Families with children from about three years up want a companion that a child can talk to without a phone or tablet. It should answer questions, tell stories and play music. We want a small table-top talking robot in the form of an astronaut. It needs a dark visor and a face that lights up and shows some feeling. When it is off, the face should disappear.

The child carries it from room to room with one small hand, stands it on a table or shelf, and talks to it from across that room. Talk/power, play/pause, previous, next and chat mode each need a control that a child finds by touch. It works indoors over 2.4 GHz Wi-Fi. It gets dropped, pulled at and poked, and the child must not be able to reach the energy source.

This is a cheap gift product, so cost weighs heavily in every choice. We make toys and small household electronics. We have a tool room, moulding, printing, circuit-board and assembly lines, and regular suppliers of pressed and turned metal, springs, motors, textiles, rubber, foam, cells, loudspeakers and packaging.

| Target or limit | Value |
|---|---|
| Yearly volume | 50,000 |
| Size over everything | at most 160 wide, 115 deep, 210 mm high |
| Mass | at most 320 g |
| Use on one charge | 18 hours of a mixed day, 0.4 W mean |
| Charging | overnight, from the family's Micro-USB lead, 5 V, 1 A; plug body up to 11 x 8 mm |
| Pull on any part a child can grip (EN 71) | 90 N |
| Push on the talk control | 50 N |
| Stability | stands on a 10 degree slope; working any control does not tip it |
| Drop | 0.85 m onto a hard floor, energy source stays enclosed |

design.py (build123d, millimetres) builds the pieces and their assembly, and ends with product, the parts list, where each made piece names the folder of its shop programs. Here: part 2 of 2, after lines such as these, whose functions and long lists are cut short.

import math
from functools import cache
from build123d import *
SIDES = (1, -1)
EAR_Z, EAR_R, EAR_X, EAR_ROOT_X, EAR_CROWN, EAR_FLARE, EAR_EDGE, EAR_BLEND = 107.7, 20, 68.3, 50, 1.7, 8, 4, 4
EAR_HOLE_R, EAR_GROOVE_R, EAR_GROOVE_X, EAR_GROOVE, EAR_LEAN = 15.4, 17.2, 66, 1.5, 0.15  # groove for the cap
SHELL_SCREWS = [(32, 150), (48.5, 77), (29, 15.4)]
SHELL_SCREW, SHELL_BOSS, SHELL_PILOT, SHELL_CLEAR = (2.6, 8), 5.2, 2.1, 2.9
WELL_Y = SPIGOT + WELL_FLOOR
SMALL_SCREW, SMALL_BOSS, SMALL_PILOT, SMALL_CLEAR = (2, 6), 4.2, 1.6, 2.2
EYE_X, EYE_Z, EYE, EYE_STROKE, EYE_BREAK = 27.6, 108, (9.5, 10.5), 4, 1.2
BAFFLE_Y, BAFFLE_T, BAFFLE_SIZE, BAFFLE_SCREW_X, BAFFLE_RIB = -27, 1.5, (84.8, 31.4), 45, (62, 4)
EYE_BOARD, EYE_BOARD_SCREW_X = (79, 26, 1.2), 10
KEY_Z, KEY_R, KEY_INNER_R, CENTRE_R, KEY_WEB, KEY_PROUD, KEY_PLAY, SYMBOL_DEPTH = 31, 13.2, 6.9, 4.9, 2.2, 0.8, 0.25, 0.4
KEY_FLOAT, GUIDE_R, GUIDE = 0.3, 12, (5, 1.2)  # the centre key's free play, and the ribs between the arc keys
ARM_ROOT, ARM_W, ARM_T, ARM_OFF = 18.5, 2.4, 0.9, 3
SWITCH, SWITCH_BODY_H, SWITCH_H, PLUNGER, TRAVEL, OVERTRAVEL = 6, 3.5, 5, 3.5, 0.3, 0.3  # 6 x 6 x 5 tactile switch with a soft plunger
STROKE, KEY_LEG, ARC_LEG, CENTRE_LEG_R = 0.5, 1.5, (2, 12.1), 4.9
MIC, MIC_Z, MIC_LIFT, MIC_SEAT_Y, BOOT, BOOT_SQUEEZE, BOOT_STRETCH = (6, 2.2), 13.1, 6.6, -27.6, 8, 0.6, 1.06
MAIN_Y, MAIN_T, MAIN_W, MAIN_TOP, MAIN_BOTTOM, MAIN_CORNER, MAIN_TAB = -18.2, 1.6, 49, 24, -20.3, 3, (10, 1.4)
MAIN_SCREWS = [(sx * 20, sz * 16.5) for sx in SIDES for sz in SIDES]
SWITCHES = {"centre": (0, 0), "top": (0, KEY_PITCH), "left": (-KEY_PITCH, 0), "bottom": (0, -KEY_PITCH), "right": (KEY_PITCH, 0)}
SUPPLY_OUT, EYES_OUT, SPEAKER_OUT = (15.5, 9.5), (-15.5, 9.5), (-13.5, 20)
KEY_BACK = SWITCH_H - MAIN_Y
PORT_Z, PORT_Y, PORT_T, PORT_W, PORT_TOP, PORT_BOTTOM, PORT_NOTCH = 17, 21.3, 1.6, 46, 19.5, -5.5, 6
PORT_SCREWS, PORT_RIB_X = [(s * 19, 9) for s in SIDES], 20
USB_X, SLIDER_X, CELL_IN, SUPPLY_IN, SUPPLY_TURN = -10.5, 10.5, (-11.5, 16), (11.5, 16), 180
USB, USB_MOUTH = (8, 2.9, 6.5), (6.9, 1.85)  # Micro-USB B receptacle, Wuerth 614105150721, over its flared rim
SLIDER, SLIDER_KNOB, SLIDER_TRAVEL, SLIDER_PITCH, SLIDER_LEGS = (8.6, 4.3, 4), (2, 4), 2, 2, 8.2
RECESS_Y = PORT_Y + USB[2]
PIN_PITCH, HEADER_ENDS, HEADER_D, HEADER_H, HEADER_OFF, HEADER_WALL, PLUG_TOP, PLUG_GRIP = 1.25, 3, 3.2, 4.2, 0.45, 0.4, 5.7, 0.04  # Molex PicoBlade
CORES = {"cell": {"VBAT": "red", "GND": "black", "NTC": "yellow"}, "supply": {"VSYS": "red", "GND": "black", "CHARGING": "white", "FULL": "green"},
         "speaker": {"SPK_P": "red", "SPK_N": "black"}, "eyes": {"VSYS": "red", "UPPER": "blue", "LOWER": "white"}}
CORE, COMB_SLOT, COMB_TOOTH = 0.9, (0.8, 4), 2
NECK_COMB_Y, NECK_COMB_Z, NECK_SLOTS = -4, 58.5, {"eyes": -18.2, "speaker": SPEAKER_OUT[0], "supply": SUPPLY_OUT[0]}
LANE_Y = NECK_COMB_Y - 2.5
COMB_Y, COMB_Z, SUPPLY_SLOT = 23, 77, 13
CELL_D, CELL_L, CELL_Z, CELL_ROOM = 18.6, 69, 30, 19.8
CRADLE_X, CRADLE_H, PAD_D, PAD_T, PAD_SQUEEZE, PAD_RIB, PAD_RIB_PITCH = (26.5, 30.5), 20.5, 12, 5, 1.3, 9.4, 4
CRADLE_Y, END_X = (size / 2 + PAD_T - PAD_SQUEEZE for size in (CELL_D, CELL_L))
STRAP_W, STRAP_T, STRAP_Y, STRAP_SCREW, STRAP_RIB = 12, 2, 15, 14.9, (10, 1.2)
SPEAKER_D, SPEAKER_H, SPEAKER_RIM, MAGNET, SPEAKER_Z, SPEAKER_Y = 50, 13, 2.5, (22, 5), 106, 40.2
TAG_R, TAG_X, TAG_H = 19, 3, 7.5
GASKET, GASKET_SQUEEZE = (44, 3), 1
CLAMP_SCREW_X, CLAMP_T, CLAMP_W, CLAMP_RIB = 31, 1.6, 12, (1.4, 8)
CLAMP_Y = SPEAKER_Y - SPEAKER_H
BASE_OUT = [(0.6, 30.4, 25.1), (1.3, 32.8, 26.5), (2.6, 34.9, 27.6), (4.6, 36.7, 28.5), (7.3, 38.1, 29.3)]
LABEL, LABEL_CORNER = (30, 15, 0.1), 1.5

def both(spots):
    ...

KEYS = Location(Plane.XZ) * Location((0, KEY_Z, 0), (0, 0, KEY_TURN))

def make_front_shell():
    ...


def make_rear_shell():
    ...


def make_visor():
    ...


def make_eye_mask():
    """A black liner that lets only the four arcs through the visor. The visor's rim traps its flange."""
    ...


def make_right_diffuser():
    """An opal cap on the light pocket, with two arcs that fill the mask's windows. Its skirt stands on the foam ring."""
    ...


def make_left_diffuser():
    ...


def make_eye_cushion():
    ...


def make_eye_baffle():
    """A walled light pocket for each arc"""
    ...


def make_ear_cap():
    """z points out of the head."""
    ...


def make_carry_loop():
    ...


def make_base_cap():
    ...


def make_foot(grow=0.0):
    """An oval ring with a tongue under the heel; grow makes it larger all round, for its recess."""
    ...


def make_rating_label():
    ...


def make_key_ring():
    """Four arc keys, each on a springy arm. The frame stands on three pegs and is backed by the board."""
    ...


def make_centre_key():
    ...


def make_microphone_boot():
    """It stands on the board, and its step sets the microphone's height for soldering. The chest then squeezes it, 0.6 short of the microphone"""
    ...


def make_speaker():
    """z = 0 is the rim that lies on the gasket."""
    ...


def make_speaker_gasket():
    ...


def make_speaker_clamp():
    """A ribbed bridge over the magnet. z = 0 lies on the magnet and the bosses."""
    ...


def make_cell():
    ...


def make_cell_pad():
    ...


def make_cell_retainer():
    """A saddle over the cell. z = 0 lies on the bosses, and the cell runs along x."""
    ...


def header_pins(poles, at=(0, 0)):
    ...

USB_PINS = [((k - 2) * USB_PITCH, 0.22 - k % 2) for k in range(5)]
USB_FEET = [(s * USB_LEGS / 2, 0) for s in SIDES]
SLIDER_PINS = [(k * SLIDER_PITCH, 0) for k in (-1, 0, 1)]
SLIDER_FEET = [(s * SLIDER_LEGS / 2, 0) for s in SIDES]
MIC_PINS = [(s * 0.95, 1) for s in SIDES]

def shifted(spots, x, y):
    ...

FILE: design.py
def board(outline, thickness, holes):
    """holes: the places of each diameter."""
    with BuildPart() as blank:
        with BuildSketch():
            add(outline)
            for d, spots in holes:
                with Locations(spots):
                    Circle(d / 2, mode=Mode.SUBTRACT)
        extrude(amount=thickness)
    return blank.part


def main_outline():
    x, c, (tab, drop) = MAIN_W / 2, MAIN_CORNER, MAIN_TAB
    right = [(tab / 2 - 0.5, MAIN_BOTTOM - drop), (tab / 2 + drop - 0.5, MAIN_BOTTOM), (x - c / 2, MAIN_BOTTOM), (x, MAIN_BOTTOM + c / 2), (x, MAIN_TOP - c), (x - c, MAIN_TOP)]
    with BuildSketch() as outline:
        Polygon(*right, *((-u, v) for u, v in reversed(right)), align=None)
    return outline.face()


def port_outline():
    with BuildSketch() as outline:
        with Locations((0, (PORT_TOP + PORT_BOTTOM) / 2)):
            RectangleRounded(PORT_W, PORT_TOP - PORT_BOTTOM, 2)
        with Locations((0, CELL_Z - STRAP_SCREW - PORT_Z - 5)):
            SlotCenterToCenter(10, PORT_NOTCH, 90, mode=Mode.SUBTRACT)
    return outline.face()


def eye_outline():
    with BuildSketch() as outline:
        RectangleRounded(*EYE_BOARD[:2], 9)
    return outline.face()


def make_main_board():
    pins = header_pins(4, SUPPLY_OUT) + header_pins(3, EYES_OUT) + header_pins(2, SPEAKER_OUT)
    return board(main_outline(), MAIN_T, [(SMALL_CLEAR, MAIN_SCREWS), (0.5, pins), (0.65, shifted(MIC_PINS, 0, MIC_Z - KEY_Z))])


def make_socket_board():
    return board(port_outline(), PORT_T, [(SMALL_CLEAR, PORT_SCREWS), (0.5, header_pins(3, CELL_IN) + header_pins(4, SUPPLY_IN)),
                                          (0.44, shifted(USB_PINS, USB_X, 0)), (1.35, shifted(USB_FEET, USB_X, 0)),
                                          (0.8, shifted(SLIDER_PINS, SLIDER_X, 0)), (1.5, shifted(SLIDER_FEET, SLIDER_X, 0))])


def make_eye_board():
    return board(eye_outline(), EYE_BOARD[2], [(SMALL_CLEAR, both([(EYE_BOARD_SCREW_X, 0)])), (0.5, header_pins(3))])


def legs(spots, d, length=2.4):
    return [Solid.make_cylinder(d / 2, length + 0.1, Plane((x, y, -length))) for x, y in spots]


STANDING = (Align.CENTER, Align.CENTER, Align.MIN)


def header_width(poles):
    return (poles - 1) * PIN_PITCH + HEADER_ENDS


def make_header(poles):
    with BuildPart() as header:
        with Locations((0, HEADER_OFF)):
            Box(header_width(poles), HEADER_D, HEADER_H, align=STANDING)
            with Locations((0, 0, 1.5)):
                Box(header_width(poles) - 2 * HEADER_WALL, HEADER_D - 2 * HEADER_WALL, HEADER_H, align=STANDING, mode=Mode.SUBTRACT)
                with Locations((0, HEADER_D / 2)):  # keyway
                    Box(1.4, 2, HEADER_H, align=STANDING, mode=Mode.SUBTRACT)
        add(legs(header_pins(poles), 0.4))
    return header.part


def make_plug(poles):
    """Drawn as it sits in its header."""
    with BuildPart() as plug, Locations((0, HEADER_OFF, 1.5)):
        Box(header_width(poles) - 2 * HEADER_WALL + PLUG_GRIP, HEADER_D - 2 * HEADER_WALL + PLUG_GRIP, PLUG_TOP - 1.5, align=STANDING)
        with Locations((0, HEADER_D / 2 - HEADER_WALL)):
            Box(1.2, 2 * HEADER_WALL, PLUG_TOP - 1.5, align=STANDING)
    return plug.part


def make_switch_body():
    with BuildPart() as body:
        Box(SWITCH, SWITCH, SWITCH_BODY_H, align=STANDING)
        Box(SWITCH + 1.6, 1.2, 0.3, align=STANDING)
        with Locations((0, 0, SWITCH_BODY_H - 1 - TRAVEL - OVERTRAVEL)):
            Cylinder(PLUNGER / 2 + 0.5, 0.6 + TRAVEL + OVERTRAVEL, align=STANDING, mode=Mode.SUBTRACT)
            Cylinder(PLUNGER / 2 + 0.05, 2, align=STANDING, mode=Mode.SUBTRACT)
    return body.part


def make_switch_plunger():
    with BuildPart() as plunger, Locations((0, 0, SWITCH_BODY_H - 1)):
        Cylinder(PLUNGER / 2 + 0.4, 0.6, align=STANDING)
        Cylinder(PLUNGER / 2, SWITCH_H - SWITCH_BODY_H + 1, align=STANDING)
    return plunger.part


def make_slider_body():
    with BuildPart() as body:
        Box(*SLIDER, align=STANDING)
        with Locations((0, 0, 1.5)):
            Box(5 + SLIDER_TRAVEL, 3.2, 2.1, align=STANDING, mode=Mode.SUBTRACT)
            Box(SLIDER_KNOB[0] + SLIDER_TRAVEL + 0.1, SLIDER_KNOB[0] + 0.1, 4, align=STANDING, mode=Mode.SUBTRACT)
        add(legs(SLIDER_PINS, 0.6) + legs(SLIDER_FEET, 1.2))
    return body.part


def make_slider_knob():
    with BuildPart() as knob, Locations((0, 0, 1.55)):
        Box(5, 3.1, 2, align=STANDING)
        Box(SLIDER_KNOB[0], SLIDER_KNOB[0], SLIDER[2] + SLIDER_KNOB[1] - 1.55, align=STANDING)
    return knob.part


def make_usb_socket():
    with BuildPart() as socket:
        for (w, h), z, mode in ((USB[:2], 0, Mode.ADD), (USB_MOUTH, 3, Mode.SUBTRACT)):
            with BuildSketch(Plane.XY.offset(z)) as shape:
                Rectangle(w, h)
                chamfer(shape.vertices().group_by(Axis.Y)[-1], 0.75)
            extrude(amount=USB[2] - z, mode=mode)
        with Locations((0, -0.35, 3)):
            Box(5, 0.6, 2.7, align=STANDING)
        add(legs(USB_PINS, 0.3, 2) + legs(USB_FEET, 1.1, 2))
    return socket.part


def make_microphone():
    with BuildPart() as capsule:
        Cylinder(MIC[0] / 2, MIC[1], align=STANDING)
        add(legs(MIC_PINS, 0.6, MIC_LIFT + 2.4))
    return capsule.part


def make_screw(d, length):
    """A thread-forming pan head screw."""
    with BuildPart() as screw:
        with BuildSketch(Plane.XZ):
            Polygon((0, -length), (0.1 * d, -length), (d / 2, 0.8 * d - length), (d / 2, 0), (0.95 * d, 0), (0.95 * d, 0.48 * d), (0.64 * d, 0.83 * d), (0, 0.83 * d), align=None)
        revolve(axis=Axis.Z)
        with Locations((0, 0, 0.83 * d)), PolarLocations(0, 2, 0, 180):
            Box(d, 0.2 * d, 0.8 * d, mode=Mode.SUBTRACT)
    return screw.part


def forward(x, y, z):
    """A place whose z points to the front."""
    return Location((x, y, z), (90, 0, 0))


def backward(x, y, z):
    """A place whose z points to the back; its y stays up."""
    return Location((x, y, z), (90, 180, 0))


def on_main(x, y, back=False):
    return backward(x, MAIN_Y + MAIN_T, KEY_Z + y) if back else forward(x, MAIN_Y, KEY_Z + y)


def on_port(x, y, back=False):
    return backward(x, PORT_Y, PORT_Z + y) if back else forward(x, PORT_Y - PORT_T, PORT_Z + y)


def switch_place(name):
    return on_main(*SWITCHES[name]) * Rot(0, 0, 90 * (name in ("left", "right")))


# The supply's header on the socket board is turned round, so that its pin 1 faces pin 1 of the main board's and the ribbon needs no twist.
HEADERS = {"speaker": on_main(*SPEAKER_OUT, True), "eyes out": on_main(*EYES_OUT, True), "supply out": on_main(*SUPPLY_OUT, True),
           "eyes in": backward(0, BAFFLE_Y + EYE_BOARD[2], EYE_Z), "cell": on_port(*CELL_IN), "supply in": on_port(*SUPPLY_IN) * Rot(0, 0, SUPPLY_TURN)}


def lead(name, start, way, end=None):
    """One cable for each core, from its pin of the header start to the same pin of the header end. way: (point, direction, distance between the cores)."""
    cables, first = [], Plane(HEADERS[start])
    for (x, _), colour in zip(header_pins(len(CORES[name])), CORES[name].values()):
        mouth = Pos(x, HEADER_OFF, PLUG_TOP)
        points = [((HEADERS[start] * mouth).position, first.z_dir), *((Vector(point) + first.x_dir * x * pitch / PIN_PITCH, direction) for point, direction, pitch in way)]
        if end:
            points.append(((HEADERS[end] * mouth).position, -Plane(HEADERS[end]).z_dir))
        cables.append({"d": CORE, "finish": f"{colour} plastic", "through": [["shell", list(point), list(direction)] for point, direction in points]})
    return cables


def through_neck(name):
    """A ribbon's way up through its comb in the front half."""
    return [((NECK_SLOTS[name], LANE_Y, NECK_COMB_Z + dz), (0, 0, 1), PIN_PITCH) for dz in (-2, 2)]


def copies(name, first, last):
    return [f"{name}-{k}" for k in range(first, last + 1)]


def put(names, way, travel):
    return {"put": [names] if isinstance(names, str) else names, "from": way, "travel": travel}


if __name__ == "__main__":
    ear_cap, eye_cushion, cell_pad, switch_body, switch_plunger = make_ear_cap(), make_eye_cushion(), make_cell_pad(), make_switch_body(), make_switch_plunger()
    shell_screw, small_screw = make_screw(*SHELL_SCREW), make_screw(*SMALL_SCREW)
    header, plug = ({poles: make(poles) for poles in (2, 3, 4)} for make in (make_header, make_plug))
    assembly = Compound(children=[
        Location() * make_front_shell(),  # Front shell-1
        Location() * make_rear_shell(),  # Rear shell-1
        Location() * make_visor(),  # Visor-1
        Location() * make_eye_mask(),  # Eye mask-1
        Location() * make_right_diffuser(),  # Right diffuser-1
        Location() * make_left_diffuser(),  # Left diffuser-1
        Location() * make_eye_baffle(),  # Eye baffle-1
        *[forward(s * EYE_X, BAFFLE_Y - BAFFLE_T, EYE_Z) * eye_cushion for s in SIDES],  # Eye cushion
        forward(0, BAFFLE_Y + EYE_BOARD[2], EYE_Z) * make_eye_board(),  # Eye board-1
        *[Location((s * EAR_GROOVE_X, 0, EAR_Z), (0, s * 90, 0)) * ear_cap for s in SIDES],  # Ear cap
        Location() * make_carry_loop(),  # Carry loop-1
        Location() * make_base_cap(),  # Base cap-1
        Location() * make_foot(),  # Foot-1
        Location((0, 0, BASE_OUT[0][0] + LABEL[2])) * make_rating_label(),  # Rating label-1
        KEYS * make_key_ring(),  # Key ring-1
        KEYS * make_centre_key(),  # Centre key-1
        forward(0, MAIN_Y + MAIN_T, KEY_Z) * make_main_board(),  # Main board-1
        *[switch_place(name) * switch_body for name in SWITCHES],  # Key switch
        *[switch_place(name) * switch_plunger for name in SWITCHES],  # Key switch plunger
        forward(0, MAIN_Y - MIC_LIFT, MIC_Z) * make_microphone(),  # Microphone-1
        forward(0, MAIN_Y, MIC_Z) * make_microphone_boot(),  # Microphone boot-1
        forward(0, PORT_Y, PORT_Z) * make_socket_board(),  # Socket board-1
        on_port(USB_X, 0, True) * make_usb_socket(),  # USB socket-1
        on_port(SLIDER_X, 0, True) * make_slider_body(),  # Power switch-1
        on_port(SLIDER_X + SLIDER_TRAVEL / 2, 0, True) * make_slider_knob(),  # Power switch slider-1
        forward(0, SPEAKER_Y + GASKET[1] - GASKET_SQUEEZE, SPEAKER_Z) * make_speaker_gasket(),  # Speaker gasket-1
        forward(0, SPEAKER_Y, SPEAKER_Z) * make_speaker(),  # Speaker-1
        forward(0, CLAMP_Y, SPEAKER_Z) * make_speaker_clamp(),  # Speaker clamp-1
        *[forward(s * sum(CRADLE_X) / 2, CRADLE_Y, CELL_Z) * cell_pad for s in SIDES],  # Cell pad
        *[Location((s * CELL_L / 2, 0, CELL_Z), (0, s * 90, 0)) * cell_pad for s in SIDES],  # Cell pad
        Location((0, 0, CELL_Z), (0, 90, 0)) * make_cell(),  # Cell-1
        forward(0, STRAP_Y, CELL_Z) * make_cell_retainer(),  # Cell retainer-1
        HEADERS["speaker"] * header[2],  # Two pole header-1
        HEADERS["speaker"] * plug[2],  # Two pole plug-1
        *[HEADERS[name] * header[3] for name in ("eyes out", "eyes in", "cell")],  # Three pole header
        *[HEADERS[name] * plug[3] for name in ("eyes out", "eyes in", "cell")],  # Three pole plug
        *[HEADERS[name] * header[4] for name in ("supply out", "supply in")],  # Four pole header
        *[HEADERS[name] * plug[4] for name in ("supply out", "supply in")],  # Four pole plug
        *[backward(x, WELL_Y, z) * shell_screw for x, z in both(SHELL_SCREWS)],  # Shell screw
        *[backward(s * EYE_BOARD_SCREW_X, BAFFLE_Y + EYE_BOARD[2], EYE_Z) * small_screw for s in SIDES],  # Small screw
        *[forward(s * BAFFLE_SCREW_X, BAFFLE_Y - BAFFLE_T, EYE_Z) * small_screw for s in SIDES],  # Small screw
        *[on_main(x, y, True) * small_screw for x, y in MAIN_SCREWS],  # Small screw
        *[forward(s * CLAMP_SCREW_X, CLAMP_Y - CLAMP_T, SPEAKER_Z) * small_screw for s in SIDES],  # Small screw
        *[on_port(x, y) * small_screw for x, y in PORT_SCREWS],  # Small screw
        *[forward(0, STRAP_Y - STRAP_T, CELL_Z + s * STRAP_SCREW) * small_screw for s in SIDES],  # Small screw
    ])

    FRONT, BACK, UP, DOWN = [0, -1, 0], [0, 1, 0], [0, 0, 1], [0, 0, -1]
    WHITE = "#f4f1ee plastic"
    ARC_KEYS = ["top", "left", "bottom", "right"]
    KEY_SWING = math.degrees(STROKE / (ARM_ROOT - ARC_LEG[0] + KEY_LEG / 2))  # until its far leg lands
    TACTILE = "tactile switch 6 x 6 x 5, 1 N, soft plunger, 0.3 travel and 0.3 overtravel, 12 V 50 mA"
    SLIDE = "slide switch SPDT with detent, 2 mm travel, 12 V 0.1 A"

    def made(name, material, finish):
        return {name: {"folder": name.lower().replace(" ", "_"), "material": material, "finish": finish}}

    def key_limb(k, name):
        turn = Rot(0, 0, 90 * k)
        corners = [(turn * Pos(*p)).position for p in ((0.5, 0.5, -MAIN_Y), (KEY_R + 0.5, KEY_R + 0.3, KEY_BACK + 12))]
        root = Plane(KEYS * turn * Pos(ARM_ROOT, ARM_OFF, KEY_BACK + ARM_T / 2))
        return {"name": f"{name} key", "of": "Key ring-1", "box": [[f(c) for c in zip(*corners)] for f in (min, max)],
                "at": list(root.origin), "axis": list(-root.y_dir), "range": [0, KEY_SWING]}

    product = {
        "name": "Astronaut voice companion robot for children",
        "yearly": 50000,
        "pieces": {
            **made("Front shell", "ABS", WHITE), **made("Rear shell", "ABS", WHITE), **made("Base cap", "ABS", WHITE), **made("Ear cap", "ABS", WHITE),
            **made("Visor", "PC", "#020206 clear"), **made("Eye mask", "ABS", "#040409 plastic"), **made("Eye baffle", "ABS", "black plastic"),
            **made("Right diffuser", "PC", "#1400ff opal plastic"), **made("Left diffuser", "PC", "#1400ff opal plastic"),
            **made("Key ring", "ABS", WHITE), **made("Centre key", "ABS", WHITE),
            **made("Carry loop", "silicone", "#f4f1ee rubber"), **made("Microphone boot", "silicone", "black rubber"),
            **made("Speaker clamp", "ABS", "black plastic"), **made("Cell retainer", "ABS", "black plastic"),
            **made("Speaker gasket", "foam", "black foam"), **made("Cell pad", "foam", "black foam"), **made("Eye cushion", "foam", "black foam"),
            **made("Foot", "rubber", "light grey rubber"), **made("Rating label", "PET", "silver plastic"),
            **made("Main board", "FR4", "green plastic"), **made("Socket board", "FR4", "green plastic"), **made("Eye board", "FR4", "green plastic"),
            "Speaker": {"bought": "loudspeaker 50 mm, 8 ohm 0.5 W", "finish": "zinc steel", "grams": 18},
            "Cell": {"bought": "lithium-ion pack, one 18650, 3.7 V 2000 mAh, with protection board and 10k B3435 NTC thermistor", "finish": "blue plastic", "grams": 44},
            "Microphone": {"bought": "electret microphone 6 x 2.2 with 9 mm pins, -38 dB", "finish": "aluminium", "grams": 0.3},
            "Key switch": {"bought": TACTILE, "finish": "steel", "grams": 0.25},
            "Key switch plunger": {"bought": TACTILE, "finish": "black plastic", "grams": 0.03},
            "Power switch": {"bought": SLIDE, "finish": "steel", "grams": 0.5},
            "Power switch slider": {"bought": SLIDE, "finish": "black plastic", "grams": 0.06},
            "USB socket": {"bought": "Micro-USB B receptacle, upright, through-hole legs, 5 V 1.8 A", "finish": "steel", "grams": 0.5},
            **{f"{word} pole {part}": {"bought": f"PicoBlade connector {part} with {poles} tinned contacts, 1.25 mm, 1 A", "finish": "#efe8d5 plastic", "grams": 0.1}
               for word, poles in (("Two", 2), ("Three", 3), ("Four", 4)) for part in ("header", "plug")},
            "Shell screw": {"bought": "TAPPING {}x{}".format(*SHELL_SCREW)},
            "Small screw": {"bought": "TAPPING {}x{}".format(*SMALL_SCREW)},
        },
        "bodies": {"shell": ["Front shell-1"], "centre key": ["Centre key-1"], "slider": ["Power switch slider-1"],
                   **{f"{name} plunger": [f"Key switch plunger-{k}"] for k, name in enumerate(SWITCHES, 1)}},
        "joins": [
            ["Visor-1", "Front shell-1", "snap"],
            *[[part, "Main board-1", "solder"] for part in (*copies("Key switch", 1, 5), "Microphone-1", "Two pole header-1", "Three pole header-1", "Four pole header-1")],
            *[[part, "Socket board-1", "solder"] for part in ("USB socket-1", "Power switch-1", "Three pole header-3", "Four pole header-2")],
            ["Three pole header-2", "Eye board-1", "solder"],
            *[[f"{word} pole plug-{k}", f"{word} pole header-{k}", "press"] for word, count in (("Two", 1), ("Three", 3), ("Four", 2)) for k in range(1, count + 1)],
            ["Microphone boot-1", "Microphone-1", "press"],
            # Base cap and ear caps are shut in by the halves, tight on their crush ribs, and need no join.
            # Gasket, pads, cushions, foot and label are self-adhesive.
            *[[part, "Rear shell-1", "glue"] for part in ("Speaker gasket-1", "Cell pad-1", "Cell pad-2")],
            *[[part, "Cell-1", "glue"] for part in copies("Cell pad", 3, 4)],
            *[[part, "Eye baffle-1", "glue"] for part in copies("Eye cushion", 1, 2)],
            *[[part, "Base cap-1", "glue"] for part in ("Foot-1", "Rating label-1")],
        ],
        "limbs": [key_limb(k, name) for k, name in enumerate(ARC_KEYS)],
        "joints": [
            {"name": "centre key", "type": "slide", "on": "shell", "moves": "centre key", "at": [0, -KEY_BACK, KEY_Z], "axis": BACK, "range": [-KEY_FLOAT, STROKE]},
            *[{"name": f"{name} switch", "type": "slide", "on": "shell", "moves": f"{name} plunger", "at": [x, -KEY_BACK, KEY_Z + y], "axis": BACK, "range": [0, TRAVEL + OVERTRAVEL]}
              for name, (x, y) in SWITCHES.items()],
            {"name": "power off", "type": "slide", "on": "shell", "moves": "slider", "at": [SLIDER_X, RECESS_Y, PORT_Z], "axis": [-1, 0, 0], "range": [0, SLIDER_TRAVEL],
             "holds_by": ["Power switch slider-1", "Power switch-1"]},
        ],
        "stops": [{"joint": "centre key", "at": -KEY_FLOAT, "between": ["Centre key-1", "Front shell-1"]},
                  {"joint": "centre key", "at": STROKE, "between": ["Centre key-1", "Main board-1"]},
                  *[{"joint": f"{name} key", "at": KEY_SWING, "between": [f"{name} key", "Main board-1"]} for name in ARC_KEYS]],
        "followers": [{"joint": f"{name} switch", "between": [f"Key switch plunger-{k}", "Centre key-1" if name == "centre" else f"{name} key"], "toward": -1} for k, name in enumerate(SWITCHES, 1)],
        # Rails. VBUS: 5 V, 1 A from the Micro-USB socket, through fuse and overvoltage diode to the charger (0.5 A) and its two lamps, all on the socket board.
        # VBAT: the cell, 3.7 V, 1 A peak, by the three-core lead with its thermistor.
        # VLOAD: VBUS through a diode while it is plugged in (4.6 V, 0.5 A peak), else VBAT through a transistor; so the charger sees the cell alone, and ends at 50 mA.
        # VSYS: VLOAD behind the transistor that the power switch works, by the four-core lead (VSYS, ground, charging, full) to the main board.
        # 3V3: its regulator, 0.6 A, for the radio module. 2V8: a low-noise regulator on VSYS, 1 mA, for the microphone's amplifier and, through a filter, its bias.
        # Speaker: class-D amplifier on VSYS, 0.25 A rms, two-core lead. Eyes: VSYS and two transistors, 30 mA (60 when plugged in), three-core lead.
        # Key switches and microphone are soldered to the main board. Nothing is driven, so the power switch is the only stop.
        # Between their combs the supply and speaker ribbons have a loop in the head, so that the halves can stand 80 apart while they are plugged.
        "cables": [
            *lead("cell", "cell", [((CELL_IN[0], 9.5, 41), UP, PIN_PITCH), ((-21, 2, 60), (-0.5, -1, 0), PIN_PITCH),
                                   ((3 - CELL_L / 2, -3, CELL_Z + CELL_D / 2 - 0.5), (0, 0.3, -1), PIN_PITCH)]),
            *lead("supply", "supply out", [((SUPPLY_OUT[0], LANE_Y, 45.5), UP, PIN_PITCH), *through_neck("supply"), ((15, LANE_Y, 110), UP, PIN_PITCH), ((14.5, 1, 118), BACK, PIN_PITCH),
                                           ((14, 9.5, 110), DOWN, PIN_PITCH), ((13.5, 10, 94), DOWN, PIN_PITCH), ((SUPPLY_SLOT, 18, 86), BACK, PIN_PITCH),
                                           *(((SUPPLY_SLOT, COMB_Y + 2.5, COMB_Z + dz), DOWN, PIN_PITCH) for dz in (2, -2)),
                                           ((SUPPLY_IN[0], 9.5, 41), DOWN, PIN_PITCH)], "supply in"),
            *lead("speaker", "speaker", [*through_neck("speaker"), ((-8, -4, 104), UP, PIN_PITCH), ((-6, 4, 112), BACK, PIN_PITCH),
                                         ((-4, 11, 104), DOWN, PIN_PITCH), ((0, 13, 75), DOWN, PIN_PITCH), ((0, 19, 68), BACK, 2 * TAG_X), ((0, COMB_Y + 3, COMB_Z - 1), UP, 2 * TAG_X),
                                         ((0, COMB_Y + 3, COMB_Z + 3), UP, 2 * TAG_X), ((0, SPEAKER_Y - TAG_H, SPEAKER_Z - TAG_R), BACK, 2 * TAG_X)]),
            *lead("eyes", "eyes out", [((EYES_OUT[0], LANE_Y, 45.5), UP, PIN_PITCH), *through_neck("eyes"), ((-17, -12, 76), UP, PIN_PITCH), ((-2, -12, 100), UP, PIN_PITCH)], "eyes in"),
        ],
        # Each plug comes crimped to its lead: the cell's and the speaker's with their part, the others in pairs. They are put one by one
        "order": [
            {"group": "eye board", "steps": [{"put": ["Eye board-1"]}, put("Three pole header-2", BACK, 10)]},
            {"group": "eye unit", "steps": [{"put": ["Eye baffle-1"]}, put("@eye board", BACK, 15), put(copies("Small screw", 1, 2), BACK, 12),
                                            put(copies("Eye cushion", 1, 2), FRONT, 20)]},
            {"group": "padded cell", "steps": [{"put": ["Cell-1"]}, put("Cell pad-3", [1, 0, 0], 10), put("Cell pad-4", [-1, 0, 0], 10)]},
            {"group": "main board", "steps": [
                {"put": ["Main board-1"]}, *[put([f"Key switch-{k}", f"Key switch plunger-{k}"], FRONT, 10) for k in range(1, 6)],
                put(["Two pole header-1", "Three pole header-1", "Four pole header-1"], BACK, 10), put("Microphone boot-1", FRONT, 10), put("Microphone-1", FRONT, 15)]},
            {"group": "socket board", "steps": [
                {"put": ["Socket board-1"]}, put("USB socket-1", BACK, 10), put(["Power switch-1", "Power switch slider-1"], BACK, 10),
                put(["Three pole header-3", "Four pole header-2"], FRONT, 10)]},
            {"group": "back", "steps": [
                {"put": ["Rear shell-1"]}, put("Speaker gasket-1", FRONT, 50), put("Speaker-1", FRONT, 50), put("Speaker clamp-1", FRONT, 40), put(copies("Small screw", 9, 10), FRONT, 40),
                put("@socket board", FRONT, 40), put(copies("Small screw", 11, 12), FRONT, 35), put("Four pole plug-2", FRONT, 25), put("Three pole plug-3", FRONT, 25),
                put(copies("Cell pad", 1, 2), FRONT, 20), put("@padded cell", FRONT, 25), put("Cell retainer-1", FRONT, 35), put(copies("Small screw", 13, 14), FRONT, 35)]},
            {"put": ["Front shell-1"]},
            put("@eye unit", FRONT, 30), put(copies("Small screw", 3, 4), FRONT, 25), put(["Right diffuser-1", "Left diffuser-1"], FRONT, 15),
            put("Eye mask-1", FRONT, 45), put("Visor-1", FRONT, 55),
            put("Centre key-1", BACK, 40), put("Key ring-1", BACK, 40), put("@main board", BACK, 40), put(copies("Small screw", 5, 8), BACK, 30),
            put(["Two pole plug-1", "Three pole plug-1", "Three pole plug-2", "Four pole plug-1"], BACK, 30),
            put(["Carry loop-1", "Ear cap-1", "Ear cap-2"], BACK, 25), put("Base cap-1", BACK, 40),
            put("@back", BACK, 45), put(copies("Shell screw", 1, 6), BACK, 50),
            put(["Foot-1", "Rating label-1"], DOWN, 10),
        ],
        "show": [
            {"move": {"power off": SLIDER_TRAVEL}, "seconds": 0.4}, {"move": {"power off": 0}, "seconds": 0.4}, {"light": True, "seconds": 0.8},
            {"move": {"centre key": STROKE}, "seconds": 0.6}, {"move": {"centre key": 0}, "seconds": 0.6},
            *[{"move": {f"{name} key": angle}, "seconds": 0.4} for name in ARC_KEYS for angle in (KEY_SWING, 0)],
        ],
        "spec": {"size": [140, 100, 190], "grams": 251, "volts": 3.7, "watts": 0.4, "run_hours": 18,
                 "loads": [{"on": "Carry loop-1", "newtons": 90, "way": UP}, {"on": "Visor-1", "newtons": 90, "way": FRONT},
                           {"on": "Ear cap-1", "newtons": 90, "way": [1, 0, 0]}, {"joint": "centre key", "newtons": 50}]},
    }
